**Background**

A hire firm supplies rehabilitation clinics with equipment for relearning to walk after a stroke or spinal injury. It needs a powered lower-body walking exoskeleton. Several patients a day wear each unit, and it travels between clinics. The wearer keeps balance with forearm crutches while a therapist walks behind.

**Goals**

- Fit wearers up to 100 kg, 1.60 to 1.90 m tall, with hips 370 to 440 mm wide, in their own shoes.
- Give 92 N m lasting torque at each hip and 66 N m at each knee, in walking and standing up.
- Swing a hip at 150 deg/s and a knee at 195 deg/s.
- Allow sitting at every size setting: 100 degrees of hip flexion, 110 at the knee. Hips also go 15 degrees back.
- Let a wearer who cannot lift a leg get in from a chair, without tools.
- Run for one hour. The therapist changes the energy supply by hand.

**Constraints**

- 25 kg complete. The frame carries its own weight to the floor.
- At the 370 mm hip setting, no wider than 600 mm over hips and knees, so that arms and crutches hang clear.
- 48 V nominal, to suit the firm's chargers; never above 60 V.
- A stop within the therapist's reach ends all drive torque. Without power each knee still holds 100 N m.
- The therapist can pull up with 500 N on one handhold.
- No finger traps at the powered joints.
- Indoor use on level floors; wiped clean. To be assessed to IEC 60601-1 and IEC 80601-2-78.
- 100 units a year. This is a premium product: safety and fit come before cost.

The maker is a small medical-equipment firm with machining, sheet-metal, printing, sewing and electronics work at hand, and suppliers for castings, mouldings, forgings, extrusions, composites and standard parts.

The designer's answer:

**What the frame has to carry**

The wearer's bones take his weight to the footplate, so the frame sees its own weight, the drives' torques and whatever leans on it. The worst foot case is everything on the ball of one foot: (100 + 25) kg x 9.81 = 1,226 N, acting 135 mm ahead of the ankle and 72 mm inside the leg's plane. That is 166 N m forward and 88 N m sideways. For a hip I allow 150 N m sideways, for standing on one leg without a crutch.

**Torque inside a thin leg**

Width decides the drive. The obvious layout puts motor and reducer on the joint axis. At the 370 mm setting the inner faces of the legs are 406 mm apart. A 36 mm motor and a 32 mm brake at each knee make that 542 mm, which leaves 29 mm a side for a 61:1 reducer, its output bearing, the encoder and the walls. I don't see that fitting.

So I lay the motor along the limb. It turns a 12 mm ball screw, whose nut pulls a crank through a short link. Each housing is then 44 mm thick. All four drives use one frameless motor, 50 x 36 mm, with 1.08 N m lasting. At 90% efficiency a 2.5 mm lead gives 1.08 x 2π / 0.0025 x 0.9 = 2.44 kN, and a 3 mm lead gives 2.04 kN.

The hip's 45 mm crank and 85 mm link act at 37.8 mm or more from 0 to 80 degrees: 2.44 x 37.8 = 92 N m. With the knee's 3 mm lead it would be 77 N m, too little. The knee has a 55 mm crank and acts at 33 mm or more from 5 to 120 degrees: 67 N m. It needs the longer lead for speed. At 3,800 rpm the nut runs at 190 mm/s, or 198 deg/s on the longest lever; a 2.5 mm lead would stop at 165.

The drivers limit the peak thrust to 3.3 kN. The link pin stands 15 mm off the screw, so the nut's carriage takes 50 N m, and I guide it on an extra-long size 15 rail carriage rated at 100. Two angular-contact bearings take the thrust. Each driven joint turns on two 20 x 26 x 10 needle bearings, one on each side of the crank.

**Knees that hold without power**

A self-locking trapezoidal screw would need no brake. At about 35% efficiency, though, it leaves 0.8 kN, or 26 N m at the knee. I keep the ball screw and add a 2 N m power-off brake above the knee motor: 2 x 2π / 0.003 = 4.2 kN, which on the shortest lever of 28 mm is 117 N m. The hips have no brake. Left at that, they would go free when power is lost, and only crutches and therapist would keep the trunk up. That risks a fall, so relays on each hip's driver close without power and short the motor's windings. The trunk then sinks slowly, how slowly is to be tested, and the therapist can still seat the wearer.

**One frame for many bodies**

Exchangeable thigh and shank pieces would be lighter, but a hire unit would lose them. I use 25 mm sliding tubes in slit clamps, with a scale and a keyway that stops them at both ends. Hip to knee runs from 389 to 488 mm, knee to ankle from 330 to 480. At the hips, an M8 screw on each side moves an arm along two 12 mm rods, 48 mm a side, and stays where it is left. The space between the hip pads runs from 360 to 456 mm.

For getting in, a hinge under each hip lets the whole leg swing 100 degrees aside. A spring-blade lever frees it. Its button must be lifted off a catch pin before it turns, so a brush from a crutch does not open it.

**Ankle and foot**

A driven ankle would put one more motor at the end of each leg. A die spring of 157 N/mm on a 60 mm lever gives 9.9 N m a degree and holds the shank up; a second, shorter one lifts the toe. The footplate must stay thin under a shoe. A plain 4 mm plate, 104 mm wide, would see 166,000 / 277 = 600 MPa, beyond 7075. I mill a spine under it, 10 mm deep with the plate, and sink it into the midsole.

**Making a hundred a year**

Housings, cranks, links and footplates are milled from 7075-T6, because tooling for castings would be spread over only 100 of each hand a year. The housings are open trays with rounded inside corners, so ordinary cutters reach into them. The back frame and pelvic block are milled from 6061-T6, and the back plate is cut and bent from 3 mm sheet. Motor caps, the covers on the back, battery cases and guards are laser-sintered in PA12, which needs no tools and allows vents and hollow shapes. Side covers are 1.5 mm phenolic laminate. Straps are cut flat and sewn.

Motors, ball screws, rails, brakes, encoders, bearings, springs, cells and buckles are bought.

**Fingers and cables**

A bending knee opens a mouth in its housing. A hollow shield on the shank closes it and turns in a hood with 0.7 mm of gap. Both are round about the knee axis, so the gap stays the same at every angle. A turning shutter does this work at the hip.

With the knee's driver in the backpack, 18 wires would pass the hip: phases, encoder, brake, joint sensor and foot sensors. With the driver in the knee housing there are 8, in one 7.7 mm braided cable that loops ahead of the knee. The hip drivers sit in the back frame. The foot's leads climb inside the shank tube as a coiled cord, so the shank can be lengthened.

The stop button on the back has two contacts. One cuts the drive bus, the other the 24 V that feeds the brakes, the gate drives and the hips' relays, so torque ends whatever the processors do.

**Putting it together**

The hip arm is screwed on from inside the empty housing, so it goes first. Rail, screw, link and motor follow, then crank, lid and joint shaft. The legs are built apart and hung on one pin each. Covers, harness and batteries come last. A window under each side cover gives access to the drive, and the knee's driver board comes out through its own.

**Check against the brief**

The changes I ask for are not in the model below yet, and its release must wait for them.

- Wearer's size: met for the hips, 360 to 456 mm. Not shown for height, with only 3 mm to spare in the shortest thigh. At about 0.245 of body height, 1.60 to 1.90 m asks for 392 to 466 mm in thigh and shank, but that is an average, and many short wearers fall below it. The thigh's collar, clamp and tube must get shorter, by how much is to be worked out from body measurements. Under a wearer of 100 kg and the frame, the footplate's spine sees 160 MPa, and 7075-T6 yields at about 500; its life in daily steps is to be worked out. The fit over their own shoes is to be tested.
- Lasting torque: to be tested from 0 to 80 degrees at the hip and 5 to 120 at the knee, where the sums give 92 and 67 N m with no margin for more friction. Missed outside, so at the start of rising from a chair and at the end of a stride: about 87 N m in deep hip flexion, 64 with the hip 20 degrees back, 57 at a straight knee. The short link costs this, so the motors must give 1.08 x 92 / 64 = 1.55 N m at the hip and 1.08 x 66 / 57 = 1.25 at the knee, and still reach 3,800 rpm; thrust limit, screw, rail, motor length, drivers and fuses have to be worked out again.
- Speed: met at the hip, not shown at the knee. At 3,800 rpm and on the longest levers the hip makes 200 deg/s and the knee 198. The knee's margin is small, so it is to be tested on a nearly empty battery too. If the motor needs 48 V for 3,800 rpm, the knee falls short below 48 x 195 / 198 = 47.3 V, and its winding must be chosen for the lowest battery voltage. The hip still makes 162 at 39 V.
- Range: missed for 15 degrees back with the back upright. Met for walking with the back leaning forward, and for sitting in all but the shortest thigh settings. The hip flexes 127 degrees at the middle thigh setting, but only 106 with the shortest thigh, where the knee motor comes near the hip drive. It goes 20 back from plumb while the back leans 9 degrees forward, but only 11 with the back upright. To reach 15 there, the hip drive must be turned 4 degrees forward on its arm, which takes 4 from the flexion and leaves 102 with the shortest thigh. The way of its cables past the waist straps has to be worked out with it. A longer knee motor and a shorter thigh take more, so whether the shortest thigh keeps 100 degrees for sitting is to be worked out. The knee bends 130.
- Getting in: to be tested with patients. Each leg swings aside by hand once its lever is turned.
- Width: met with the toes ahead, 2 x (225 + 22 + 20) = 534 mm over the knees' driver covers. Toe-out swings the fronts of the knee drives outward, at 30 degrees to about 640 mm, so it ends at 18: 2 x (225 + 150 sin 18° + 24 cos 18°) = 588 mm over their front corners. Missed there by the cable loops ahead of the knees, which reach about 2 x (225 + 187 sin 18° + 34 cos 18°) = 630 mm. They must be drawn in, and how to do that with cable enough for the longest thigh is to be worked out.
- Mass: missed. I estimate 29 kg, to be weighed. The milled structure and the four complete drives cost the 4 kg, which also raise the foot's loads by 3%. Stronger motors add to it, and I see no cheap cure: can the hire firm handle 30 kg? The legs do pass the frame's weight to the floor, but it doesn't stand alone.
- One hour: to be tested. Two packs hold 2 x 48 x 5 = 480 Wh. They slide out upward after one thumb screw each.
- Voltage: 13 cells give 54.6 V when full, and a resistor burns returned energy above 58 V. To be tested. The hire firm must tell whether its chargers suit such lithium-ion packs.
- Stop: to be tested. Knee holding: met, 117 N m at the weakest angle.
- Handhold: met. The 16 mm bar sees 500 x 95 / 2 / 402 = 59 MPa if its two legs share the load, and each M6 screw 500 x 95 / 2 / 8 = 3 kN. The bar's 6061-T4 yields at about 110 MPa, and an 8.8 screw bears 11.6 kN, so even three quarters of the load on one leg would do.
- Finger traps: guarded; to be tested with a probe. The closing gap between knee motor and hip drive isn't, and even at the middle thigh setting it would shrink to about 4 mm at 135 degrees. So the controller ends hip flexion at 127 there, and at 106 with the shortest thigh. Counted from the hip drive, which leans 10 degrees back, that leaves 2 + 129 cos 117° + 93 sin 117° = 26 mm and 2 + 129 cos 96° + 39 sin 96° = 27 mm, and a finger needs 25. The therapist enters the reading of the thigh's scale; until then the limit is 106. Missed without power, when the hip can still fold further: it must get a fixed stop, which has to be worked out for each setting. Standards: to be tested.
- Cleaning: to be tested, and with a damp cloth only, since the motor caps are open to the air. Not shown for straps and pads, which are drawn only as fabric and foam; they must get a coated cloth that doesn't soak up sweat.
- Cost: not costed.

design.py (build123d, millimetres) builds the pieces and their assembly, and ends with product, the parts list, where each made piece names the folder of its shop programs. Part 1 of 5:

FILE: design.py
"""Powered gait-training exoskeleton: ball-screw drives at hips and knees, sprung ankles, batteries and controller on the back.

Forward is -x. Handed pieces are drawn for the right leg, with +y outward, and mirrored for the left.
"""
import math
from collections import defaultdict
from functools import cache

from build123d import *


# ---- Skeleton and pose
HIP_HEIGHT = 970
LEG_Y = 225  # middle of the back to the middle plane of a leg
THIGH, SHANK, ANKLE_HEIGHT = 440, 430, 100
KNEE_AHEAD = 45  # knee axis ahead of the hip axis
TORSO_LEAN, HIP_DRIVE_LEAN = 9, 10  # the back leans forward, the hip drives lean backward
POSE = {"left": (0, 0, 0), "right": (-18, 11, 8)}  # flexion of hip, knee and ankle
# The hip's range is the mechanism's. The controller ends flexion earlier, while a finger still fits between the knee's motor and the hip drive: at 127 degrees with the thigh as drawn, at 106 with the shortest
HIP_RANGE, KNEE_RANGE, ANKLE_RANGE = (-20, 135), (0, 130), (-10, 10)
ABDUCTION_RANGE, ROTATION_RANGE = (-2, 100), (-5, 18)  # freed, the leg swings aside for getting in; for walking it is latched against the stop screws. More toe-out would swing the knee drives too wide
WIDTH_RANGE, THIGH_RANGE, SHANK_RANGE = (-5, 43), (-54, 46), (-100, 50)
WEARER = {"trunk": 67.6, "thigh": 10, "shank": 4.7, "foot": 1.5}  # kg, the shares of a wearer of 100
# The wearer's own bones take his weight to the footplate. The frame is sized for the drives' peak torques, for 150 N m sideways at a hip
# (one leg, no crutch), and for 166 N m forward and 88 N m sideways at an ankle (all the weight on the ball of one foot).

# ---- Screws, ISO metric coarse
# Screws and nuts in metal get thread locker, and the ankles' spring seats and the adduction stops a nylon patch; neither is drawn
PITCH = {3: 0.5, 4: 0.7, 5: 0.8, 6: 1, 8: 1.25}
CLEARANCE = {3: 3.4, 4: 4.5, 5: 5.5, 6: 6.6}
CAP_HEAD = {3: 5.5, 4: 7, 5: 8.5, 6: 10}
BUTTON_HEAD = {3: 5.7, 4: 7.6, 5: 9.5, 6: 10.5}
KEY = {3: 2, 4: 2.5, 5: 3, 6: 4}
LEAD_IN = 0.4
DOWEL, CLINCH_HOLE = 5, 5.4
PIN_SEAT = {3: 2.98, 5: 4.98, 8: 7.98}  # reamed for pressed m6 dowel pins
JOURNAL, JOURNAL_PRESS = {8: 7.98, 10: 9.98, 14: 13.97}, 0.03  # f7 pins for wrapped bushes to ISO 3547

# ---- Drive cartridge: z = 0 on top of the housing, +x toward the joint
HALF, SPLIT, ROOM = 22, 13, 17  # half thickness of a housing, its lid's joint face, half of the room inside
DRIVE_HALF, RAIL_SEAT, TOP_WALL = 37, -31, 7
PANEL, PANEL_PLAY, GUARD_WALL, GUARD_GAP = 1.5, 0.3, 2, 0.7
LEAD, SCREW_D, SCREW_END = {"Hip": 2.5, "Knee": 3}, 12, -159
RAIL_Z = (-190, -8)
RAIL_HOLES = [-24 - 40 * k for k in range(5)]
BLOCK_TOP, BLOCK_MIDDLE, BLOCK_PITCH = -15, 5, (25, 40)  # size 15 extra long miniature carriage: it bears twice the 50 N m of the peak thrust
BLOCK_LENGTH, BLOCK_STEEL = 72, 58
PIN_OFFSET, LINK_PIN, LINK_WIDTH, LINK_SLOT = 15, 8, 8, 8.4
NUT_NOSE, NUT_SEAT, NUT_TOP = 9, 19, 41
MOUNT_TOP, MOUNT_D, THRUST_SEAT, THRUST_CAP_SEAT = 15, 52, 2, 18.5
THRUST_PAIR, THRUST_NIP = 16, 0.4  # the cap stands off the mount, so that it clamps the narrowest pair of outer rings
MOUNT_BOLTS = [(x, y) for x in (-18.5, 18.5) for y in (-8.5, 8.5)]
PHASE_HOLE, SIGNAL_HOLE = 20, 30
CAN_D, CAN_TOP, CAN_SCREW_Z = 56, 80.5, 10
CAN_SCREWS, BRAKE_SCREWS = [60, 180, 300], [45, 135, 225, 315]
STATOR_D, STATOR_Z, STACK = 50, 31, 36
ROTOR_BORE, ROTOR_FOOT, ROTOR_SET_Z = 26, 23.5, 27
ROTOR_WAIST = (16, 41, 60)
ROTOR_JOURNAL, BONDED_SEAT = 8.005, 16.03  # bearing 688: pressed on the shaft, k5; it finds its place in the can and is bonded there
BRAKE_HEIGHT, BRAKE_CIRCLE, ENCODER_FLANGE = 32, 24, 4
STOP_PAD = (13, 28, 3)
STOP_AT, SCREW_SLOT = (-0.5, -2), 8
CRANK_HALF = 12
JOINT_BORE, JOINT_SEAT, JOINT_WIDTH, SEAT_PRESS = 20, 26, 10, 0.035  # needle bearing HK2010 in an R6 seat, 8.2 kN static: 150 N m sideways and the peak thrust give 6.1 kN
JOINT_WASHER, SHAFT_HEAD, SHAFT_SPOT = (36, 0.95), (30, 22.2, 24), 7.5
SENSOR_HOLES = [(26, -7.5), (26, 7.5)]

# The 50 x 36 motor gives 1.08 N m all day and 3 N m for seconds, up to 3800 rpm: 2.44 kN and 158 mm/s at a hip's nut, 2.04 kN and 190 mm/s at a knee's.
# The drivers limit the peak to 3.3 kN. The hip's link acts at 38 to 45 mm from 0 to 80 degrees, the knee's at 33 to 55 mm from 5 to 120, and the ratings hold there.
# The hip keeps 36 mm in deeper flexion. Stretched, where little is asked, the levers fall to 26 and 28 mm; one rating stands for the whole range
RATINGS = {"Hip": {"rated": 92, "peak": 125, "speed": 150}, "Knee": {"rated": 66, "peak": 108, "speed": 195, "brake": True}}

# ---- Motor caps
CAP_D = 70
CAP_WALL, CAP_TAPER = 1.8, 0.1
SKIRT = (39, 24)
VENT_PITCH, VENT_WIDTH = 10, 3
CAP_SCREW_X, CAP_TIE = -34, (-38.5, 4)

# ---- Hip drive: x backward and z up along the screw, from the hip axis
HIP_SCREW, HIP_TOP = 68, 165
HIP_CRANK, HIP_CRANK_ANGLE, HIP_LINK = 45, 12, 85
HIP_OUTLINE = [(0, 0, 23), (28, -32, 10), (95, -23, 10), (105, HIP_TOP, 0), (31, HIP_TOP, 0), (11, 66, -20)]
HIP_STOP = -6.5
HIP_ROOM = [(-40, -60), (69, -60), (52, -30, 2), (59, -15, 20), (59, HIP_STOP, 2), (75, HIP_STOP), (75, -30, 4.4), (99, -30, 4.4), (99, HIP_TOP - 2.5, 4.4), (90, HIP_TOP - 2.5, 4.4), (90, HIP_TOP - TOP_WALL), (35, HIP_TOP - TOP_WALL, 5.5),
            (35, 128, 6), (42, 121, 6), (42, 94, 6), (35, 84, 6), (35, 55, 20), (13, 36), (-4, 56), (-40, 56)]
HIP_SKIRT = 47
HIP_PANEL = [(14, HIP_TOP - HIP_SKIRT - PANEL_PLAY), (12, 20, 14), (36, -3, 20), (46, -50), (120, -50), (120, HIP_TOP - HIP_SKIRT - PANEL_PLAY)]
HIP_WALL_SCREWS = [(102, -12), (102, 30), (102, 108)]
HIP_PANEL_SCREWS = [(31, 41), (48, -29), (41, 72)]
HIP_LID_SCREWS, HIP_DOWELS = [(65, -27), (36.5, 100)], [(68, -14), (36.5, 113)]
HIP_ARM_SCREWS, HIP_ARM_DOWELS = [(u, w) for u in (60, 82) for w in (56, 104)], [(71, 54), (71, 106)]
HIP_WIRE_HOLE, HIP_LEAD_CLIP, HIP_SENSOR_TURN = (44, 139), (45, 104), 15
HIP_CAP_SCREWS = [-12, -32]
HIP_CAP_GROOVES = [(12, 30, 22), (2, 33.5, 20), (-8, 32.5, 17), (-18, 30, 13)]  # height, floor radius and reach of the vents that run on into the point
# A shutter turns on the bearing bosses. From 60 degrees of flexion the crank's eye draws it out, so that no mouth opens behind the eye, and the crank's flank pushes it home.
# Only two felt pads hold it, and it gives way to a finger
SHUTTER_R, SHUTTER_SPAN, SHUTTER_RANGE, SHUTTER_HOOK, SHUTTER_SLOT, HIP_BOSS = 56, (-49, 47), (-12, 79), 50, 14, 40
SHUTTER_HALF, SHUTTER_PAD = SPLIT + 0.2 + GUARD_WALL, (6, 2, 26)

# ---- Thigh, from the hip axis
TUBE_X, TUBE_D, TUBE_BORE, TUBE_PLAY = -10, 25, 15, 0.08
KNUCKLE_X, KNUCKLE_Y, KNUCKLE_Z, KNUCKLE_R = (-36, 8), 6, -60, 10
KNUCKLE_PIN, KNUCKLE_HALF, KNUCKLE_TOP = 10, KNUCKLE_Y + KNUCKLE_R, -46  # the peak hip torque puts 52 MPa on the bushes
FINGERS, FINGER_WIDTH = [-24, -4], 12
TONGUE_Y, TONGUE_END, TONGUE_ROOT, LINK_FACE = -4.5, -112, 5.5, -2
LATCH = (-14, -85)
LATCH_D, LATCH_BAR, LATCH_SLOT, LATCH_PLATE = 10, (5, 20), 5.5, 1.5
LATCH_BAR_Y = -KNUCKLE_HALF - LATCH_PLATE - 0.1 - LATCH_BAR[0] / 2
LATCH_PLATE_SCREWS = [(-16, -9), (16, -9)]
LEVER_BLADE = 1.2  # a pull of 6 N lifts its button off the catch
LEVER_Y, LEVER_SEAT, LEVER_FLAT = (KNUCKLE_HALF + 0.7, KNUCKLE_HALF + 0.7 + LEVER_BLADE), 11.8, 5
LEVER_BUTTON, LEVER_STOP, LEVER_ROOT, LEVER_CATCH, LEVER_LIFT = (-9, -57), (4.05, -9.6), -13, 1.2, 2
ADDUCTION_STOP_X, ADDUCTION_STOP_Z = (-27.5, -0.5), -105
COLLAR_Z, COLLAR_HALF, COLLAR_FRONT, COLLAR_SCREW = (-176, -148), 16, -30, (7, -162)
THIGH_TUBE_Z = (-319, -123)
# A cross pin in the thigh tube stands between two set screws, which set the toe-out and hold it: 50 N m put 2.8 kN on one
ROTATION_PIN, ROTATION_Z, ROTATION_ARM, ROTATION_SCREW = (8, 36), -137, 18, (6, 20)
ROTATION_BOSS, ROTATION_REACH = (23, 8), 24.5  # half length and half height of the boss, and how far it and the pin stand from the tube's axis
CUFF_X, CUFF_R, CUFF_Z, CUFF_BAR, CUFF_BRACKET_Z, THIGH_STRAP_Z = -32, 94, -172, 12, sum(COLLAR_Z) / 2, -202  # 600 round inside pad and strap, as set
CUFF_Y, CUFF_BRACKET_HEIGHT, CUFF_SPAN = -COLLAR_HALF - CUFF_BAR - CUFF_R, COLLAR_Z[1] - COLLAR_Z[0], (88, -48)
SHELL, BRACKET_SEAT, THIGH_SHELL_SCREWS = 1.5, 6, [75, 45, 15, -12]
CUFF_SCREWS = [(x, CUFF_BRACKET_Z + z) for x in (-25.5, 8) for z in (-8, 8)]
CABLE_RING, CABLE_RING_STEM = (3, -78), 10
TICK_PITCH, TICK_R, TICK_DEPTH, TICK_ANGLE = 5, 3, 0.05, 20  # the scale's marks are shallow and round-bottomed, so that they start no crack
TICK_CENTRE = (TUBE_D - TUBE_PLAY) / 2 - TICK_DEPTH + TICK_R
KEYWAY, KEYWAY_FLOOR = 4.1, -8.8  # the wall stays closed under it
SLIT, COLLAR_SLIT, THIGH_SLIT, SHANK_SLIT = 1.5, (24, -158, 25), (84, 165, 40), (34, -237, 25)  # width of the clamps' slits; centre and radius of their ends

# ---- Knee drive, from the knee axis
KNEE_SCREW, KNEE_TOP = -76, 240
KNEE_CRANK, KNEE_CRANK_ANGLE, KNEE_LINK = 55, 130, 148
KNEE_TUBE_X = KNEE_AHEAD + TUBE_X
THIGH_CLAMP_TOP, THIGH_BORE_END = 209, 66.5  # with the shortest thigh the clamp stands 1 under the collar
KNEE_OUTLINE = [(0, 0, 20), (20, THIGH_CLAMP_TOP, 0), (14.5, THIGH_CLAMP_TOP + 3, -3), (11, 221, 0), (-33, 226, -6), (-39, KNEE_TOP, 0), (-113, KNEE_TOP, 0), (-83, 52, 30), (-88, 23, 14)]
KNEE_ROOM = [(-96, -40), (50, -40), (50, 65), (-2.6, 20.7, 2.2), (18.5, 80.2, 4.4), (-12, 86, 60), (-43, 71, 2), (-43, 233, 5.5), (-98, 233), (-98, 237.5, 4.4), (-107, 237.5, 4.4), (-107, 45, 10), (-96, 20, 20)]
KNEE_STOP = 72.5
KNEE_GAUGE = (-23, 0)  # a 4 mm pin through lid, shield and crank holds the knee straight while its sensor is zeroed
KNEE_PANEL = [(-113, 54, 3), (-97, 42, 8), (-86, 42, 5), (-81, 48, 3), (-36, 46, 12), (-36, 190, 5.5), (-113, 190)]
KNEE_PLUG, KNEE_PLUG_D, KNEE_PLUG_HEAD = (1, 59), 14, 18
KNEE_SKIRT = 50
KNEE_WALL_SCREWS, KNEE_PANEL_SCREWS = [(-110, 62), (-110, 180), (-40, 132), (-40, 180)], [(-40, 84), (-40, 116)]
KNEE_LID_SCREWS, KNEE_DOWELS = [(-76.5, 65), (14.5, 47), (14.5, 135), (14.5, 202)], [(14.5, 92), (14.5, 170)]
KNEE_CAP_SCREWS = [-12, -44]
KNEE_SENSOR_TURN, KNEE_DUCT, DUCT_HOLE = 100, 92, 10
THIGH_CLAMP = [(20, 167), (72, 167, 6), (72, THIGH_CLAMP_TOP, 4), (20, THIGH_CLAMP_TOP)]
THIGH_CLAMP_HALF, THIGH_EAR_HALF, THIGH_CLAMP_SCREW, THIGH_KEY_Z, CLAMP_WASHER = 17, 15, (54, 195), 176, (6.4, 12, 1.6)
BAY_X, BAY_Z, BAY_LEDGE, BAY_ENDS, BAY_ROOF = -13, 151, -15, (85.5, 214), 217  # middle of the knee's driver board, and its closed bay
DRIVER_COVER_Z, DRIVER_COVER_HALF, DRIVER_COVER_FLANGE, DRIVER_COVER_HEIGHT = (74, 215), 18, 22.5, 20
DRIVER_COVER_SCREWS = [(BAY_X + x, z) for x in (-13.5, 13.5) for z in (86, 210)]
LEG_CABLE, HIP_CABLE, FOOT_LEADS, FOOT_BRAID, LEAD_HOLE = 7.7, 6.5, 2.2, 2.8, 4.5
ENCODER_CABLE, SENSOR_CABLE, PLUG_HOLE = 2.6, 2.4, 8
KNEE_SADDLE, KNEE_SADDLE_SLANT = (30, 30, -24), 35
HIP_SADDLE, HIP_SADDLE_SLANT = (0, -45, -29), -50

# ---- Shank, from the knee axis
# A shield on the shank turns in a hood on the housing. Both are round about the knee axis, so the gaps are the same at every angle
SHIELD_R, SHIELD_HALF, KNEE_HUB = 80, 14.1, 19
SHIELD_CHIN, SHIELD_EDGE, SHIELD_SLOT = (-21, -17.5, 53), [(-14.4, 0), (15, 90)], 127  # the drive link's slot runs from the leading edge to this angle
SHIELD_SCREWS = [(-24, 14), (-21, -44)]
HOOD_BLOCK, HOOD_SCREWS, HOOD_SCREW_SINK, HOOD_LAP = (95.7, 150, 174), (88.5, 156, 168), 2.5, 3  # a radius and two angles each
SHANK_HALF, SHANK_NECK, SHANK_CLAMP_Z, SHANK_CLAMP_HALF = 15, -61, (-265, -234), 17
SHANK_CLAMP_SCREW, SHANK_KEY_Z = (18, -249), -240
SHANK_TUBE_Z = (-403, -170)
SHIN_LUG = (-45, -145, -100)
SHIN_Z, SHIN_BRACKET_HEIGHT = -123, 28
SHIN_SCREWS = [(-21, SHIN_Z - 7), (-21, SHIN_Z + 7), (-36, SHIN_Z)]
SHIN_CORNER_X, SHIN_CORNER_R, SHIN_FRONT, SHIN_BAR, SHIN_LEAD = -32, 52, 32, 11, 12  # 117 wide inside the pad
SHIN_BRACKET_BACK = [(-46, -SHANK_HALF, 6), (-80, -32, 45), (-92, -72, 45), (-90.5, -110, 3)]
SHIN_SHELL_SCREWS = [(1, 40), (2, 3), (2, 26)]  # the move of the shell's path, and how far along it
SHIN_STRAPS = [SHIN_Z + 40, SHIN_Z - 40]
SHANK_BORE_END, SHANK_HOLLOW_END, FOOT_WIRE_Z, LINER_END = -69, -24, -54, SHANK_TUBE_Z[1] - SHANK_RANGE[1] - 5
TUBE_ROUND = 12
THIGH_ROUNDS = [((KNEE_TUBE_X + SHANK_HALF, s * SHANK_HALF), (1, s), 52, 148) for s in (-1, 1)]
SHANK_ROUNDS = [((x * SHANK_HALF, s * SHANK_HALF), (x, s), *span) for x, span in ((1, (-212, -66)), (-1, (-222, -164))) for s in (-1, 1)]
SHANK_ROUNDS += [((-SHANK_CLAMP_HALF, s * SHANK_CLAMP_HALF), (-1, s), SHANK_CLAMP_Z[0] - 2, SHANK_CLAMP_Z[1] + 14) for s in (-1, 1)]

# ---- Ankle and foot, from the ankle axis
ANKLE_OUTLINE = [(-47, -86), (76, -86, 3), (43, 17, 6), (-12, 17, 20), (-47, -2, 8)]
ANKLE_BACK, ANKLE_HALF, ANKLE_FRONT = -20, 13, 20
ANKLE_SCREWS = [(-42, -5), (-25, -5), (-41, -46), (-42, -80), (0, -80), (68, -80), (53.5, -30), (39, 11), (30, 9)]
ANKLE_PIN, ANKLE_SEAT, ANKLE_DOWELS = 14, 5.8, [(-39, -62), (27, -33)]
SOCKET_D, SOCKET_Z, SOCKET_SCREW_Z, LEVER_HALF = 33, (21, 60), 43, 14.5
LEVER_FACE = 11.9  # leaves the ankle 0.2 of end play over its bushes' collars
# Two preloaded die springs to ISO 10243, each captive between its seat and a plunger
# The rear one holds the shank up with 9.9 N m a degree, 107 N m at the stop; the front one lifts the toe with 5 N m and 1.4 more a degree.
# Screwing both seats along sets the resting angle, and the standard's other grades of the same size give other stiffnesses.
SPRING_D, SPRING_BORE, SPRING_FLANGE, PLUNGER_ROD, SEAT_STEM = 25, 12.5, 3, (6, 24), (14, 10.5)
REAR_CAM, REAR_FITTED, REAR_STROKE = (-8, -60, 7), 50, 13
FRONT_CAM, FRONT_FITTED, FRONT_STROKE = (-4, -23, 6), 23.5, 6.5
LEVER_FRONT, SPRING_WALLS, SPRING_ROOM = -20, (-41, 57), 13.5
ANKLE_LEVER = [(-SOCKET_D / 2 - 0.1, SOCKET_Z[0], 0), (0, 0, 13), (-14, -14, -6), FRONT_CAM, (-11, -33.5, -6), (LEVER_FRONT + 4, -52, 4), (LEVER_FRONT + 4, -63, 4), REAR_CAM, (2.5, -51.5, -6),
               (LEVER_HALF - 4, -33, 4), (LEVER_HALF, SOCKET_Z[0], 0)]
LEAD_GROOVE, ANKLE_PLUG = (38, -17), (41, -6, -27)
FOOT_SCREWS, FOOT_SCREW_SINK = [(-30, -6), (-12, 6), (12, -6)], 2
FOOT_Y = -72  # middle of the foot, inward of the leg's plane
FOOT_PLATE, MIDSOLE, SOLE = 4, 6, 4
FOOT_TOP, SOLE_TOP = FOOT_PLATE + MIDSOLE + SOLE - ANKLE_HEIGHT, SOLE - ANKLE_HEIGHT
TOE_X, TOE_LENGTH, TOE_HALF, TOE_KICK, TOE_RADIUS, TOE_CORNER, TOE_TIP = -160, 58, 52, 14, 40, 48, -225.5
FOOT_OUTLINE = [(TOE_X, FOOT_Y + TOE_HALF), (TOE_X, FOOT_Y - TOE_HALF), (-40, FOOT_Y - TOE_HALF, 100), (60, FOOT_Y - 40, 34), (60, -22, 20), (36, -8, 10), (32, 16, 8), (-52, 16, 14), (-80, FOOT_Y + TOE_HALF, 30)]
# A spine under the plate reaches down to the sole, and takes the ankle's moment from the tab to the ball of the foot:
# 160 MPa under the whole weight, 105 at the ankle spring's stop
FOOT_SPINE, SPINE_ROOT = [(40, 24, 3), (-126, 24, 3), (-126, -36, 8), (-156, -42, 10), (-156, -96, 14), (-84, -82, 60), (-36, -62, 40), (-4, -26, 30), (40, -24, 6)], 3
FOOT_POCKET, FOOT_DECK = [(-66, -118, 5.5), (26, -111, 5.5), (26, -89, 5.5), (-12, -89, 8), (-22, -72, 5.5), (-66, -86, 5.5)], 2
MIDSOLE_WINDOW = [(43.5, 30), (-129.5, 30), (-129.5, -33, 5), (-159.5, -39, 13), (-159.5, -105, 16), (-82, -93, 60), (-29, -71, 40), (-7, -47), (4, -47), (4, FOOT_Y), (12, FOOT_Y), (12, -47), (43.5, -28, 8)]  # round the spine and the sensors' leads
FOOT_SENSORS, FOOT_SENSOR = [(-135, FOOT_Y), (8, FOOT_Y)], (25, 5)
SENSOR_SEAT = SOLE_TOP + FOOT_SENSOR[1]
FOOT_WIRE_HOLE, LEVER_WIRE_HOLE = (23, -13), (3, 0)
HEEL_X, HEEL_WIDTH, HEEL_SHEET, HEEL_CORNER = 34, 56, 3, 12  # its foot lies flush in the plate
HEEL_SCREWS = [(HEEL_X + 7, FOOT_Y + y) for y in (-14, 14)]
BINDING_X, BINDING_WIDTH, BINDING_SIDE, BINDING_R, BINDING_LEAN, BINDING_CLOTH = -88, 76, 76, 14, 40, 4
BINDING_SLOPE = (TOE_HALF - BINDING_R) / math.sin(math.radians(BINDING_LEAN))
# The flaps are clamped to the plate's edges, the outer one by a tongue ahead of the tab
BINDING_FOOT, BINDING_SCREW_Z, BINDING_TONGUE, BINDING_SCREWS, BINDING_CLAMP = SOLE_TOP - 2, FOOT_TOP - 5, 32, (-9, 9), 3
BUCKLE_AT, BUCKLE_BASE, PAWL_TOOTH = 30, 3.5, 13  # the ladder strap runs right through the buckle, over its screw, and can be drawn 90 tighter
LADDER_PITCH = 3

# ---- Torso: x backward and z up along the back, from the hip axis
PLATE_FRONT, PLATE_BACK, FRAME_FLOOR, FRAME_RIM, COVER_BACK = 125, 128, 130.5, 167, 192
FRAME_HALF, FRAME_Z = 58, (-60, 514)
NECK_HALF, NECK_Z = 38.5, 383  # frame and cover are narrow between the handles
BOARD_SEAT, RESISTOR_SEAT = 135, 132.5
PELVIS = [(FRAME_RIM, 8), (204, 8, 5), (212, 87, 30), (197, 135, 6), (FRAME_RIM, 135)]
PELVIS_HALF, PELVIS_WALLS = 210, (82, 94, 202)
PELVIS_BOLTS = [(y, z) for y in (-51, 51) for z in (17, 126)]
RODS, ROD_D, WIDTH_SCREW = [(181, 28), (181, 116)], 12, (193, 85)
KEEPER, KEEPER_THICKNESS = [(168, 54, 3), (207, 54, 3), (210.5, 87, 30), (196, 133, 5), (168, 133, 3)], 3
KEEPER_SCREWS = [(x, WIDTH_SCREW[1] + z) for x in (177, 196) for z in (-17, 17)]
LUG_Y = (PELVIS_WALLS[1] - WIDTH_RANGE[0], PELVIS_WALLS[2] - WIDTH_RANGE[1])
ARM_PAD, HIP_PAD = 12, 6
PLATE_SCREWS = [(side * y, z) for side in (-1, 1) for y, z in ((50, -52), (53, 60), (53, 100), (53, 142), (53.5, 191), (53.5, 227), (50, 484))]
COVER_SCREWS = [(side * y, z) for side in (-1, 1) for y, z in ((51, 144), (31, 506))]
COVER_SLOT = 0.6  # each way: the upper screw seats take up the printed cover's length
TAIL_SCREWS = [(-50, -52), (50, -52)]
HANDLE_Y, HANDLE_Z, HANDLE_D, HANDLE_OUT, HANDLE_R = 47, (392, 502), 16, 95, 24
HANDLE_FLARE, HANDLE_FOOT = 40, 22  # the upper leg rises, for a grip as long as a hand is wide
HIP_DRIVERS, POWER_Z, COMPUTER_Z, IMU_Z, RESISTOR_Z = (26, 217), 328, 440, 493, -20
LEG_GLAND, HIP_GLAND, BATTERY_HOLE = (154, 172), (154, 210), (152, 243)
GLAND_THREAD, GLAND_WALL, GLAND_WALL_Z = (16, 1.5), 9, (232, 280)  # the walls are thick where the glands are tapped into them, and taper off above
WING_Z, WING_R, WING_FLAT, WING_RELIEF = (70, 240), 35, 27, 16  # the trunk's whole weight in the straps bends a wing's root with 70 MPa, and 160 at its screws
WRAP_Z, WRAP_HALF, WRAP_FRONT, WRAP_R = (55, 263), 155, -125, 100
WAIST_STRAPS = {"left": (222, 132), "right": (177, 87)}
ANCHOR_X, ANCHOR_HEIGHT, RING_X, RING_SPAN, RING_TILT = 82, 7, 60, 16, 9
PULL_TURN, PULL_TAB, WAIST_TAPE_Y = 30, 28, 3  # each waist strap goes on round the other half of the wrap, and closes on it by hook and loop tapes
CHEST_STRAP_Y = (17, 86)  # each half, from its bar in the buckle to its seam on the shoulder strap
SHOULDER_Y, SHOULDER_Z, SHOULDER_WIDTH, PADDING, PIPING = 71, 496, 60, 4, 3
SHOULDER_CLAMP, SHOULDER_CLAMP_Z, SHOULDER_SCREWS = 5, 532, (-18, 18)
CELL_STACK = 245  # 13 rows of two cells and their protection board
BATTERY_X, BATTERY_Y, BATTERY_HALF, BATTERY_Z = (128.4, 177), 98, 37, (262, 534)
BATTERY_RAIL_Z, BATTERY_RAIL_SCREWS, BATTERY_LOCK = (290, 500), [310, 480], (10, 543)
BATTERY_PLUG, DOCK_BOTTOM, DOCK_SCREWS = 153, 230, [(-29, 254), (29, 254)]
CONTROLLER_X, CONTROLLER_HALF, CONTROLLER_Z = (197, 222), 32, (395, 515)
CONTROLLER_SCREWS = [(y, z) for y in (-25, 25) for z in (403, 507)]
CONTROLLER_KEYS = [(y, z) for y in (-16, 0, 16) for z in (420, 440)]
CRADLE_SCREWS = [(0, 416), (0, 452)]
STOP_BUTTON, STOP_FACE, MAIN_SWITCH = (0, 312), 212, (24, 366)  # the stop stands proud of the cradle, a palm below it
CONTROLLER_BOARD_X, DISPLAY_Z = 211.5, 478
CORD_D, COIL_D, COIL_PITCH, CORD_PLUG = 4.6, 16, 7, 14
CORD_START, CORD_END = (155, -16), (206.5, -10)
CORD_LOOP = [(214, -72, 468), (208, -72, 400), (222, -72, 352), (250, -72, 341), (284, -72, 358), (296, -72, 405), (284, -72, 455), (266, -72, 482)]
CORD_TAILS = [[(166, -32, 560), (196, -52, 576), (222, -68, 540), (220, -68, 490)], [(250, -70, 505), (232, -66, 545), (212, -32, 564)]]

# ---- Boards: width, length, screw holes
DRIVER_BOARD = (42, 110, [(x, y) for x in (-16, 16) for y in (-51, 51)])
POWER_BOARD = (100, 92, [(x, y) for x in (-42, 42) for y in (-42, 42)])
COMPUTER_BOARD = (70, 62, [(x, y) for x in (-26, 26) for y in (-26, 26)])
IMU_BOARD = (40, 22, [(-15, 0), (15, 0)])
BOARD = 1.6
THERMAL_PAD, BRIDGE_Y = (36, 18, 4.5), 21  # under the power transistors of each driver, squeezed from 5

# ---- Straps and bent strips: ("run", length), ("roll", inner radius, angle), ("turn", middle radius, angle)
SHOULDER_PATH = [("run", 49), ("roll", 40, 85), ("run", 40), ("roll", 140, 65), ("run", 30), ("roll", 130, 41), ("turn", 100, 11), ("roll", 80, 10), ("turn", 100, 11), ("roll", 80, 14), ("run", 40)]
SHOULDER_TAIL_PATH = [("run", 71.5), ("turn", 25, 69), ("roll", 20, 83), ("turn", 25, -57), ("run", 76)]
CABLE_RING_PATH = [("run", CABLE_RING_STEM + 4), ("roll", 4.5, 60), ("roll", 9, -140), ("roll", 9, -140)]
HANDLE_BEND, FLARE_SIN, FLARE_COS = HANDLE_R - HANDLE_D / 2, math.sin(math.radians(HANDLE_FLARE)), math.cos(math.radians(HANDLE_FLARE))
HANDLE_SLOPE = (HANDLE_OUT - HANDLE_FOOT - HANDLE_R * (1 + 2 * FLARE_SIN)) / FLARE_COS
HANDLE_GRIP = HANDLE_Z[1] - HANDLE_Z[0] - 2 * HANDLE_R * FLARE_COS + HANDLE_SLOPE * FLARE_SIN
HANDLE_PATH = [("run", HANDLE_OUT - HANDLE_R), ("roll", HANDLE_BEND, 90), ("run", HANDLE_GRIP), ("roll", HANDLE_BEND, 90 + HANDLE_FLARE), ("run", HANDLE_SLOPE), ("roll", HANDLE_BEND, -HANDLE_FLARE), ("run", HANDLE_FOOT)]
LEG_STRAP, TAPE, STEP_ANGLE = 3, 1, 30  # a leg strap steps out and laps its own start; sewn hook and loop tapes close it, with 8 N a square cm
LAP, THIGH_UNDER, THIGH_OVER = LEG_STRAP + 2 * TAPE, 170, 135  # the thigh's lap of 200 holds 800 N where 310 pull, a shin's of 115 holds 460 where 220 pull
STEP_R = LAP / 2 / (1 - math.cos(math.radians(STEP_ANGLE)))
STEP, STEP_LENGTH = [("roll", STEP_R - LEG_STRAP / 2, way * STEP_ANGLE) for way in (-1, 1)], 2 * STEP_R * math.sin(math.radians(STEP_ANGLE))
EYE = [("roll", 1.6, 220), ("run", 3.1), ("roll", 1.5, -40), ("run", 20)]  # webbing folded round a ring and sewn down
WEBBING, RING_WIRE = 1.5, 3
SLING_WIDTH, SLING_DROP, SLING_BUCKLE, SLING_R = 12, 44, (8, -12), CAP_D / 2 - CAP_TAPER

X, Y, Z = Vector(1, 0, 0), Vector(0, 1, 0), Vector(0, 0, 1)


# ---- Sketches
def outline(corners):
    """A face through corners (a, b) or (a, b, radius)."""
    points, stretches = [Vector(c[0], c[1]) for c in corners], []
    for k, corner in enumerate(corners):
        here = points[k]
        if len(corner) == 2:
            stretches.append([here])
            continue
        back, ahead = (points[k - 1] - here).normalized(), (points[(k + 1) % len(points)] - here).normalized()
        half = math.acos(back.dot(ahead)) / 2
        reach, rise = corner[2] / math.tan(half), corner[2] / math.sin(half) - corner[2]
        stretches.append([here + back * reach, here + (back + ahead).normalized() * rise, here + ahead * reach])
    return closed(stretches)


def both_sides(corners):
    """A face through corners and their mirror images."""
    return outline(corners + [(-c[0], *c[1:]) for c in reversed(corners)])


def belt(circles):
    """The face inside a belt laid anticlockwise round circles (a, b, radius); a negative radius is a hollow."""
    normals = []
    for (a, b, r), (c, d, s) in zip(circles, circles[1:] + circles[:1]):
        normals.append(math.atan2(d - b, c - a) - math.acos((r - s) / math.hypot(c - a, d - b)))
    stretches = []
    for k, (a, b, r) in enumerate(circles):
        sweep = (normals[k] - normals[k - 1]) % math.tau - (math.tau if r < 0 else 0)
        turns = [normals[k - 1] + sweep * f for f in ((0, 0.5, 1) if r else (0,))]
        stretches.append([Vector(a + r * math.cos(t), b + r * math.sin(t)) for t in turns])
    return closed(stretches)


def closed(stretches):
    edges = []
    for stretch, following in zip(stretches, stretches[1:] + stretches[:1]):
        if len(stretch) == 3:
            edges.append(Edge.make_three_point_arc(*stretch))
        if (following[0] - stretch[-1]).length > 1e-6:
            edges.append(Edge.make_line(stretch[-1], following[0]))
    face = Face(Wire(edges))
    return face if face.normal_at().Z > 0 else -face


def bar(a0, a1, b0, b1, r=0):
    return outline([(a, b, r) if r else (a, b) for a, b in ((a0, b0), (a1, b0), (a1, b1), (a0, b1))])


def disc(a, b, d):
    return Face(Wire.make_circle(d / 2, Plane((a, b, 0))))


def polar(r, angle):
    return r * math.cos(math.radians(angle)), r * math.sin(math.radians(angle))


def turn(point, angle):
    c, s = polar(1, angle)
    return point[0] * c - point[1] * s, point[0] * s + point[1] * c


def hexagon(flats):
    return outline([polar(flats / math.sqrt(3), 60 * k) for k in range(6)])


def wedge(start, end):
    """All that lies between two angles, less than a half turn apart."""
    return outline([(0, 0), *(polar(300, a) for a in (start, (start + end) / 2, end))])


def recess(panel):
    return Face(panel.outer_wire().offset_2d(PANEL_PLAY))


def blend(sketch, r, corners):
    """Rounds the corners of a sketch that lie nearest to the points given."""
    face = sketch.face()
    return face.fillet_2d(r, [face.vertices().sort_by_distance((*c, 0))[0] for c in corners])


# ---- Features of the piece being built. A sketch across X reads (y, z), across Y (x, z), across Z (x, y).
def laid(sketch, axis, level):
    plane = Plane.YZ if axis.X else Plane.XZ if axis.Y else Plane.XY
    return Pos(spot((0, 0), axis, level)) * (plane * sketch)


def spot(point, axis, level):
    a, b = point
    return Vector(level, a, b) if axis.X else Vector(a, level, b) if axis.Y else Vector(a, b, level)


def pad(sketch, axis, start, end, mode=Mode.ADD):
    return extrude(laid(sketch, axis, start), amount=end - start, dir=axis, mode=mode)


def pocket(sketch, axis, start, end):
    pad(sketch, axis, start, end, Mode.SUBTRACT)


def turned(profile, mode=Mode.ADD):
    """Revolves corners (radius, z) about Z."""
    return revolve(Plane.XZ * outline(profile), Axis.Z, mode=mode)


def bores(mouths, way, steps):
    """Round holes from each mouth along way; steps are (diameter, depth)."""
    tool = Solid.revolve(Plane.XZ * outline([(0, steps[0][1]), *((d / 2, z) for d, z in steps), (0, steps[-1][1])]), 360, Axis.Z)
    add([Plane(mouth, z_dir=way) * tool for mouth in mouths], mode=Mode.SUBTRACT)


def drilled(points, way, level, d, depth):
    bores([spot(p, way, level) for p in points], way, [(d, 0), (d, depth)])


def seated(points, way, level, d, depth):
    """Reamed or bored seats with a lead-in."""
    bores([spot(p, way, level) for p in points], way, [(d + 2 * LEAD_IN, 0), (d, LEAD_IN), (d, depth)])


def thread_steps(m, depth):
    return [(m, 0), (m, depth), (m - PITCH[m], depth), (m - PITCH[m], depth + 3 * PITCH[m])]


def tapped(points, way, level, m, depth):
    bores([spot(p, way, level) for p in points], way, thread_steps(m, depth))


def countersunk(points, way, level, m, depth):
    head = 2.24 * m  # ISO 10642
    bores([spot(p, way, level) for p in points], way, [(head, 0), (CLEARANCE[m], (head - CLEARANCE[m]) / 2), (CLEARANCE[m], depth)])


def rounded_edge(corner, outward, z0, z1, r):
    """Rounds the upright edge at corner (x, y) between two heights, with the cutter's run-out at both ends."""
    (x, y), (sx, sy) = corner, outward
    section = (bar(0, r + 1, -r, 0) - disc(r + 1, -r, 2 * r)).face()
    ends = [Plane((x + sx, y, z), x_dir=(-sx, 0, 0), z_dir=(0, 0, -sx * sy)) * section for z in (z0, z1)]
    extrude(ends[0], amount=z1 - z0, dir=Z, mode=Mode.SUBTRACT)
    for end, z, way in zip(ends, (z0, z1), (-sx, sx)):
        revolve(end, Axis((x + sx, y, z), (0, way, 0)), 180, mode=Mode.SUBTRACT)


def pivot(move, thickness):
    """The axis about which a strip rolls or turns."""
    kind, r, angle = move
    side = math.copysign(1, angle)
    return Axis((0, 0, r + thickness if side > 0 else -r), (0, -side, 0)) if kind == "roll" else Axis((0, side * r, 0), (0, 0, side))


def stations(path, thickness):
    """Where a strip that starts along +x, lying on z = 0, stands before and after each move."""
    places = [Location()]
    for move in path:
        if move[0] == "run":
            places.append(places[-1] * Pos(move[1], 0, 0))
        else:
            axis = pivot(move, thickness)
            places.append(places[-1] * Pos(axis.position) * Location((0, 0, 0), tuple(axis.direction), abs(move[2])) * Pos(-axis.position))
    return places


def run_sketch(length, width, first, last):
    corners = [(0, -width / 2, first), (length, -width / 2, last), (length, width / 2, last), (0, width / 2, first)]
    return outline([c if c[2] else c[:2] for c in corners])


def strip(width, thickness, corner, path):
    """A strap or bent strip with rounded ends."""
    for k, (move, place) in enumerate(zip(path, stations(path, thickness))):
        if move[0] == "run":
            sketch = run_sketch(move[1], width, corner * (k == 0), corner * (k == len(path) - 1))
            extrude(place * sketch, amount=thickness)
        else:
            revolve(place * (Plane.YZ * bar(-width / 2, width / 2, 0, thickness)), pivot(move, thickness).located(place), abs(move[2]))


def other_hand(piece):
    with BuildPart() as mirrored:
        mirror(piece, about=Plane.XZ)
    return mirrored.part


def on_torso(point):
    """A point of the hip drive in the torso's sizes."""
    return turn(point, -TORSO_LEAN - HIP_DRIVE_LEAN)


# ---- Drive cartridge, alike in hips and knees
def make_motor_mount():
    with BuildPart() as mount:
        r = MOUNT_D / 2 - 0.03
        turned([(8, -2), (10.6, -2), (10.97, -1.6), (10.97, 0), (r, 0), (r, MOUNT_TOP - 0.5), (r - 0.5, MOUNT_TOP), (13.4, MOUNT_TOP), (13, MOUNT_TOP - LEAD_IN),
                (13, THRUST_SEAT), (10.5, THRUST_SEAT), (10.5, 1), (8, 1)])  # seat for two bearings 7000
        drilled(MOUNT_BOLTS, -Z, MOUNT_TOP, CLEARANCE[4], MOUNT_TOP)
        drilled([(PHASE_HOLE, 0)], -Z, MOUNT_TOP, 7, MOUNT_TOP)
        for angle in CAN_SCREWS:
            bores([Vector(*polar(MOUNT_D / 2, angle), CAN_SCREW_Z)], -Vector(*polar(1, angle)), thread_steps(3, 7))
    return mount.part


def make_thrust_cap():
    with BuildPart() as cap:
        rim, rings = MOUNT_TOP + THRUST_NIP, THRUST_SEAT + THRUST_PAIR
        turned([(13.05, rim), (24.8, rim), (24.8, THRUST_CAP_SEAT), (16, THRUST_CAP_SEAT), (16, 21), (10.5, 21), (10.5, rings), (13.05, rings)])
        drilled(MOUNT_BOLTS, -Z, THRUST_CAP_SEAT, CLEARANCE[4], 4)
        drilled([(PHASE_HOLE, 0)], -Z, THRUST_CAP_SEAT, 7, 4)
    return cap.part


def brake_screws():
    return [polar(BRAKE_CIRCLE, a) for a in BRAKE_SCREWS]


def make_motor_can():
    with BuildPart() as can:
        seat, shoulder = STATOR_D / 2 + 0.025, STATOR_Z + STACK
        turned([(MOUNT_D / 2 + LEAD_IN, 5), (CAN_D / 2, 5), (CAN_D / 2, 17), (26.8, 20), (26.8, 64), (CAN_D / 2, 67), (CAN_D / 2, CAN_TOP - 0.5), (CAN_D / 2 - 0.5, CAN_TOP), (7.25, CAN_TOP), (7.25, 78), (BONDED_SEAT / 2, 78), (BONDED_SEAT / 2, 72.9), (8.4, 72.5),
                (23.8, 72.5), (23.8, shoulder), (seat, shoulder), (seat, MOUNT_TOP), (MOUNT_D / 2, MOUNT_TOP), (MOUNT_D / 2, 5 + LEAD_IN)])
        tapped(brake_screws(), -Z, CAN_TOP, 3, 5)
        for angle in CAN_SCREWS:
            bores([Vector(*polar(CAN_D / 2, angle), CAN_SCREW_Z)], -Vector(*polar(1, angle)), [(CLEARANCE[3], 0), (CLEARANCE[3], 3)])
    return can.part


def rotor_shaft(brake):
    """Carries the rotor. A cross pin drives the ball screw, and two set screws on flats take up the play."""
    with BuildPart() as shaft:
        top, r, (waist, low, high) = CAN_TOP + 5 + brake, ROTOR_BORE / 2 - 0.015, ROTOR_WAIST
        turned([(0, ROTOR_FOOT), (14, ROTOR_FOOT), (14, STATOR_Z), (r, STATOR_Z), (r, low), (waist / 2, low), (waist / 2, high), (r, high), (r, 67.5), (r - 0.5, 68), (5, 68), (5, 73),
                (ROTOR_JOURNAL / 2, 73), (ROTOR_JOURNAL / 2, 78), (3.99, 78.5), (3.99, top - LEAD_IN), (4 - LEAD_IN, top), (0, top)])
        seated([(0, 0)], Z, ROTOR_FOOT, 8, 43 - ROTOR_FOOT)
        drilled([(0, ROTOR_SET_Z)], -X, 14, PIN_SEAT[3], 28)
        drilled([(0, ROTOR_SET_Z)], -Y, 14, 4, 28)
        if brake:
            pocket(bar(-5, 5, CAN_TOP + 1, top), Y, 3.2, 5)  # flat that drives the brake disc
    return shaft.part


def make_hip_rotor_shaft():
    return rotor_shaft(0)


def make_knee_rotor_shaft():
    return rotor_shaft(BRAKE_HEIGHT)


def journal_seat(d):
    return round(JOURNAL[d] - JOURNAL_PRESS, 2)


def block_holes():
    return [(y * BLOCK_PITCH[0] / 2, BLOCK_MIDDLE + z * BLOCK_PITCH[1] / 2) for z in (-1, 1) for y in (-1, 1)]


def make_nut_carriage():
    with BuildPart() as carriage:
        low, high = (BLOCK_MIDDLE + s * (BLOCK_PITCH[1] / 2 + 4) for s in (-1, 1))
        pad(outline([(BLOCK_TOP, low), (-10.5, low), (-10.5, -8), (23, -8, 8), (23, NUT_SEAT, 6), (-10.5, NUT_SEAT), (-10.5, high), (BLOCK_TOP, high)]), Y, -16, 16)
        for start, end in ((-16, -9.4), (9.4, 16)):
            pocket(bar(6.5, 40, -20, NUT_NOSE, 4.4), Y, start, end)
        pocket(bar(0, 30, -LINK_SLOT / 2, LINK_SLOT / 2), Z, -8, NUT_NOSE - 0.5)
        pocket(disc(0, 0, 24.4), Z, NUT_SEAT, 31)
        bores([Z * NUT_SEAT], -Z, [(20, 0), (20, 11.5), (19, 11.5), (19, 14), (14, 14), (14, 27)])  # M20 x 1 for the ball nut
        drilled([(PIN_OFFSET, 0)], -Y, 10, journal_seat(LINK_PIN), 20)
        drilled(block_holes(), X, BLOCK_TOP, CLEARANCE[3], 6)
    return carriage.part


def drive_link(length):
    with BuildPart() as link:
        neck = math.sqrt(18 ** 2 - 15 ** 2)
        shape = disc(0, 0, 16) + bar(0, length, -5, 5) + disc(length, 0, 16)
        pad(blend(shape, 10, [(x, y) for x in (neck, length - neck) for y in (-5, 5)]), Z, -LINK_WIDTH / 2, LINK_WIDTH / 2)
        seated([(0, 0), (length, 0)], -Z, LINK_WIDTH / 2, LINK_PIN + 2, LINK_WIDTH)
    return link.part


def make_hip_drive_link():
    return drive_link(HIP_LINK)


def make_knee_drive_link():
    return drive_link(KNEE_LINK)


def plain_pin(d, length, bore=0):
    with BuildPart() as pin:
        half = [(bore / 2, length / 2), (d / 2 - LEAD_IN, length / 2), (d / 2, length / 2 - LEAD_IN)]
        turned(half + [(r, -z) for r, z in reversed(half)])
    return pin.part


def make_carriage_pin():
    return plain_pin(JOURNAL[LINK_PIN], 18)


def make_crank_pin():
    return plain_pin(JOURNAL[LINK_PIN], 2 * CRANK_HALF)


def make_joint_shaft():
    """The needles run on it, a set screw holds it in the crank, and its head shields the outer bearing."""
    with BuildPart() as shaft:
        r, end, (head, under, top) = JOINT_BORE / 2, 0.5 - HALF, SHAFT_HEAD
        turned([(8.1, end), (r - 0.5, end), (r, end + 0.5), (r, under), (head / 2, under), (head / 2, top - 0.6), (head / 2 - 0.6, top), (3, top), (3, 16), (5.5, 16), (5.5, -6), (6, -6), (6, end + 1.5), (8.1, end + 1.5)])  # M12 x 1 inside
        pocket(hexagon(6.1), Z, 15, top)
        drilled([(0, 0)], -X, r, 5.1, r - SHAFT_SPOT)
    return shaft.part


def make_magnet_nut():
    with BuildPart() as nut:
        turned([(0, 0), (8, 0), (8, 1.5), (5.2, 1.5), (5.2, 4), (6, 4), (6, 11.3), (5.3, 12), (0, 12)])  # M12 x 1
        drilled([(0, 0)], Z, 0, 8.1, 3)
        drilled([(-6.3, 0), (6.3, 0)], Z, 0, 1.6, 1.5)  # for a pin spanner
    return nut.part


def make_stop_pad():
    with BuildPart() as stop:
        Box(*STOP_PAD, align=(Align.CENTER, Align.CENTER, Align.MIN))
    return stop.part


def make_nut_buffer():  # the ball nut's face ends the extension on it, with the guide block still clear of the wall
    return flat_piece(bar(-13, 13, -16, 12, 2) - bar(-SCREW_SLOT, SCREW_SLOT, -SCREW_SLOT, 20, 2), STOP_PAD[2])


def joint_hub(screw_way, reach):
    """A crank's seat for the joint shaft, relieved for the ends of the bearings."""
    for out in (Y, -Y):
        pocket(disc(0, 0, JOINT_SEAT + 1), Y, out.Y * CRANK_HALF, out.Y * (CRANK_HALF - 0.5))
    seated([(0, 0)], -Y, CRANK_HALF - 0.5, JOINT_BORE, 2 * CRANK_HALF - 1)
    bores([screw_way * reach], -screw_way, [(5, 0), (5, reach - 9)])


def cartridge_seat(screw, top, toward, cap_screws):
    """What each housing has for its cartridge and rail, and its joint bearing."""
    at = lambda x: screw + toward * x
    pad(outline([(at(RAIL_SEAT - 1), top - 170), (at(RAIL_SEAT + 3), top - 150), (at(RAIL_SEAT + 3), top - 40), (at(RAIL_SEAT - 1), top - 20)]), Y, -ROOM, -7.5)  # the rail's shoulder
    pocket(bar(screw - SCREW_SLOT, screw + SCREW_SLOT, top - TOP_WALL - 1, top), Y, -SCREW_SLOT, SPLIT)
    drilled([(screw, 0)], -Z, top, 22, 2.5)
    drilled([(at(x), y) for x, y in MOUNT_BOLTS], -Z, top, 4, TOP_WALL)
    drilled([(at(PHASE_HOLE), 0)], -Z, top, 7, TOP_WALL)
    drilled([(at(SIGNAL_HOLE), 0)], -Z, top, 7, TOP_WALL + 8)
    countersunk([(0, top + z) for z in RAIL_HOLES], X * toward, at(-DRIVE_HALF), 4, DRIVE_HALF + RAIL_SEAT)
    tapped([(at(CAP_SCREW_X), top + z) for z in cap_screws], -Y, SPLIT, 3, 7)
    tapped([(at(CAP_SCREW_X), top + cap_screws[0])], Y, -HALF, 3, 7)
    seated([(0, 0)], -Y, -SPLIT, JOINT_SEAT - SEAT_PRESS, HALF - SPLIT)

def lid_seats(screws, dowels, through):
    seated([(0, 0)], Y, SPLIT, JOINT_SEAT - SEAT_PRESS, HALF - SPLIT)
    seated(dowels, Y, SPLIT, DOWEL + 0.02, HALF - SPLIT)
    drilled(through, Y, SPLIT, CLEARANCE[3], HALF - SPLIT)
    for point, level in screws:
        countersunk([point], -Y, level, 4, HALF - SPLIT)


@cache
def motor_cap(top, dome, skirt, first_vent):
    """A vented, domed hood that runs out in a point on each side of a rectangular skirt, with a raised block over the rail."""
    r, (half_x, half_y) = CAP_D / 2, SKIRT
    with BuildPart() as hood:
        turned([(0, 2 - skirt), (half_y + 1, 2 - skirt), (r, -6, 70), (r - CAP_TAPER, top, dome), (0, top)])
        pad(outline([(0, 1 - skirt, 5), (36, 0, 60), (40, 30), (40, top + 1), (-40, top + 1), (-40, 30), (-36, 0, 60)]), Y, -40, 40, Mode.INTERSECT)
        pad(bar(-half_x, half_x, -half_y, half_y, 2), Z, -skirt, 2)
        loft([laid(bar(-half_x, half_x, -half_y, half_y, 2), Z, 2), laid(bar(-26, 26, -21, 21, 2), Z, 20)], ruled=True)
        pad(outline([(-30, 8 - skirt), (-43, 8 - skirt, 2), (-43, 9, 5), (-30, 19)]), Y, -15, 15)
        turned([(0, 0), (30.5, 0), (r - CAP_WALL, 12), (r - CAP_WALL - CAP_TAPER, top - CAP_WALL, dome - CAP_WALL), (0, top - CAP_WALL)], Mode.SUBTRACT)
        pocket(bar(-DRIVE_HALF - 0.3, DRIVE_HALF + 0.3, -HALF, HALF), Z, -skirt, 0.3)
        pocket(bar(20, r - CAP_WALL - 0.3, -4, 4), Z, 0, 14)  # way for the encoder and brake leads
        for angle in (45, 135, 225, 315):
            heights = [first_vent + VENT_PITCH * k for k in range(6)]
            slots = [Rot(0, 0, angle) * laid(bar(-16, 16, z - VENT_WIDTH / 2, z + VENT_WIDTH / 2, 1.4), X, 27) for z in heights]
            extrude(slots, amount=10, dir=Vector(*polar(1, angle)), mode=Mode.SUBTRACT)
    return hood.part


def cap_half(side, heights):
    """Keeps the outer (1) or inner (-1) half of a cap, with its screw holes."""
    pocket(bar(-60, 60, -60, 150), Y, -50 * side, 0)
    drilled([(CAP_SCREW_X, z) for z in (heights if side > 0 else heights[:1])], Y * -side, side * SKIRT[1], CLEARANCE[3], 3)
    bores([spot(CAP_TIE, Y, 0)], Y * side, [(3.2, 0), (3.2, 2.5), (6, 2.5), (6, 30)] if side > 0 else [(2.3, 0), (2.3, 9)])


def saddle_way(slant):
    return spot(polar(1, 270 - slant), Y, 0)


def saddle(at, slant, bore):
    """A slit eye for the leg cable, on a stem from a cap's skirt."""
    section = Plane(at, x_dir=Y * at[1], z_dir=saddle_way(slant))
    extrude(section * ((disc(0, 0, 14) + bar(HALF + 0.5 - abs(at[1]), 0, -7, 7)) - bar(0, 10, -1, 1)), amount=10, both=True)
    extrude(section * disc(0, 0, bore), amount=45, both=True, mode=Mode.SUBTRACT)


def hip_cap(side):
    with BuildPart() as cap:
        add(motor_cap(92, 10, HIP_SKIRT, 22))
        cap_half(side, HIP_CAP_SCREWS)
        if side > 0:
            pocket(bar(-9, 9, 80, 82, 0.9), Y, 25, 40)
            for z, floor, reach in HIP_CAP_GROOVES:
                for a, b in ((-reach, -5), (5, reach)):
                    pocket(bar(a, b, 0, 40) - disc(0, 0, 2 * floor), Z, z - VENT_WIDTH / 2, z + VENT_WIDTH / 2)
        else:
            x, z = HIP_SCREW - HIP_WIRE_HOLE[0], HIP_WIRE_HOLE[1] - HIP_TOP
            pocket(bar(x - 8, x + 8, -60, z + 8, 7.5), Y, -36, 1 - HALF)  # clears the grommet
            saddle(HIP_SADDLE, HIP_SADDLE_SLANT, LEG_CABLE)
        mirror(cap.part, about=Plane.YZ, mode=Mode.REPLACE)
    return cap.part


def knee_cap(side):
    with BuildPart() as cap:
        add(motor_cap(134, 27, KNEE_SKIRT, 24))
        cap_half(side, KNEE_CAP_SCREWS)
        if side > 0:
            for z in (88, 95):
                pocket(bar(-11, 11, z - 1, z + 1, 0.9), Y, 25, 40)
            saddle(KNEE_SADDLE, KNEE_SADDLE_SLANT, LEG_CABLE + 2)  # the cable slides here when the thigh is set longer
        pocket(bar(DRIVE_HALF - 2, 45, -HALF, HALF), Z, -KNEE_SKIRT, -13)  # the housing goes on behind the skirt
    return cap.part


def sensor_cap(duct):
    with BuildPart() as cap:
        turned([(0, 0), (19, 0), (19, 10, 3), (0, 10)])
        pad(bar(0, 54, -13.5, 13.5, 6), Z, 0, 8)
        if duct:
            pad(bar(40, duct + 8, -7, 7, 5), Z, 0, 8)
        pocket(disc(0, 0, 34), Z, 0, 8)
        pocket(bar(0, 52, -11.5, 11.5, 4), Z, 0, 6.5)
        pocket(bar(40, duct + 6 if duct else 60, -5, 5, 3), Z, 0, 6.5)
        for point in SENSOR_HOLES:
            pad(disc(*point, 6.5), Z, 1, 7)
        drilled(SENSOR_HOLES, -Z, 8, CLEARANCE[3], 8)
        if duct:
            for angle in (-125, 125):  # clamps the foot's leads, on a left or a right knee
                pocket(Rot(0, 0, angle) * bar(15, 21, -FOOT_BRAID / 2, FOOT_BRAID / 2), Z, 0, FOOT_BRAID)
    return cap.part


def make_hip_sensor_cap():
    return sensor_cap(0)


def make_knee_sensor_cap():
    return sensor_cap(KNEE_DUCT)


# ---- Hip
def make_hip_housing_r():
    with BuildPart() as housing:
        pad(belt(HIP_OUTLINE), Y, -HALF, SPLIT)
        pocket(outline(HIP_ROOM), Y, -SPLIT, SPLIT)
        pocket(outline(HIP_ROOM) - disc(0, 0, HIP_BOSS), Y, -ROOM, -SPLIT)
        pocket(bar(54, 93, 118, 154, 6), Y, -19.5, -ROOM)  # lightening pocket
        cartridge_seat(HIP_SCREW, HIP_TOP, -1, HIP_CAP_SCREWS)
        tapped(HIP_WALL_SCREWS, -Y, SPLIT, 3, 8)
        tapped(HIP_LID_SCREWS, -Y, SPLIT, 4, 10)
        seated(HIP_DOWELS, -Y, SPLIT, PIN_SEAT[DOWEL], 7.5)
        seated(HIP_ARM_DOWELS, Y, -HALF, DOWEL + 0.02, HALF - ROOM)
        countersunk(HIP_ARM_SCREWS, -Y, -ROOM, 5, HALF - ROOM)
        drilled([turn(p, HIP_SENSOR_TURN) for p in SENSOR_HOLES], Y, -HALF, 3, HALF - ROOM)
        drilled([HIP_WIRE_HOLE], Y, -HALF, 11, HALF - ROOM)
    return housing.part


def make_hip_lid_r():
    with BuildPart() as lid:
        pad(belt(HIP_OUTLINE), Y, SPLIT, HALF)
        pocket(outline(HIP_ROOM) - disc(0, 0, HIP_BOSS), Y, SPLIT, ROOM)
        pocket(bar(42, 95, 123, 154, 6), Y, SPLIT, 19.5)  # lightening pocket
        pocket(recess(outline(HIP_PANEL)), Y, HALF - PANEL, HALF)
        pocket(bar(50, 92, -6, 108, 10), Y, SPLIT, HALF)  # service window
        lid_seats([(p, HALF - PANEL) for p in HIP_LID_SCREWS], HIP_DOWELS, HIP_WALL_SCREWS + [(HIP_SCREW - CAP_SCREW_X, HIP_TOP + z) for z in HIP_CAP_SCREWS])
        drilled(HIP_PANEL_SCREWS, Y, SPLIT, 3, HALF - SPLIT)
    return lid.part


def make_hip_side_cover():
    with BuildPart() as cover:
        pad(belt(HIP_OUTLINE) & outline(HIP_PANEL), Z, 0, PANEL)
        drilled(HIP_WALL_SCREWS + HIP_PANEL_SCREWS, Z, 0, CLEARANCE[3], PANEL)
    return cover.part


def make_outer_hip_cap_r():
    return hip_cap(1)


def make_inner_hip_cap_r():
    return hip_cap(-1)


def hip_crank_pin():
    return polar(HIP_CRANK, HIP_CRANK_ANGLE)


def latch_slot(x, z):
    return bar(x - LATCH_SLOT, x + LATCH_SLOT, z - 50, z + LATCH_BAR[1] / 2 + 1.5, LATCH_SLOT - 0.1)


def make_hip_crank_r():
    with BuildPart() as crank:
        (front, rear), half, under = KNUCKLE_X, KNUCKLE_HALF, KNUCKLE_Z - KNUCKLE_R
        arm = belt([(0, 0, 16), (front + 20, -42, 20), (front + 3, TONGUE_END + 3, 3), (rear - 3, TONGUE_END + 3, 3), (rear + 40, -44, -40), (*hip_crank_pin(), 10)])
        pad(arm, Y, -half, half)
        for start, end in ((-half, -CRANK_HALF), (CRANK_HALF, half)):
            pocket(bar(-60, 60, KNUCKLE_TOP, 30), Y, start, end)
        for floor, low in ((13, -34), (9, 11)):
            pocket(bar(-LINK_SLOT / 2, LINK_SLOT / 2, low, 30, 4.1), X, floor, 60)
        pocket(outline([(-26, -39, 4), (0, -39, 4), (3, -21, 4), (-18, -21, 4)]), Y, -CRANK_HALF, 8)  # lightening pocket
        pocket(outline([(TONGUE_Y, TONGUE_END - 4), (20, TONGUE_END - 4), (20, KNUCKLE_Z), (half, KNUCKLE_Z), (half, under, KNUCKLE_R), (TONGUE_Y, under, TONGUE_ROOT)]), X, front, rear)
        for x in FINGERS:
            pocket(bar(x - FINGER_WIDTH / 2 - 0.1, x + FINGER_WIDTH / 2 + 0.1, under - 12, KNUCKLE_Z + 15, 3.3), Y, TONGUE_Y, half)
        pocket(latch_slot(*LATCH), Y, -half, 0)
        joint_hub(Z, 16.2)
        seated([hip_crank_pin()], -Y, CRANK_HALF, journal_seat(LINK_PIN), 2 * CRANK_HALF)
        seated([(KNUCKLE_Y, KNUCKLE_Z)], X, front, journal_seat(KNUCKLE_PIN), rear - front)
        drilled([(x, ADDUCTION_STOP_Z) for x in ADDUCTION_STOP_X], Y, -half, 8, half + TONGUE_Y)
        tapped([by_latch(p) for p in LATCH_PLATE_SCREWS], Y, -half, 3, 6)
    return crank.part
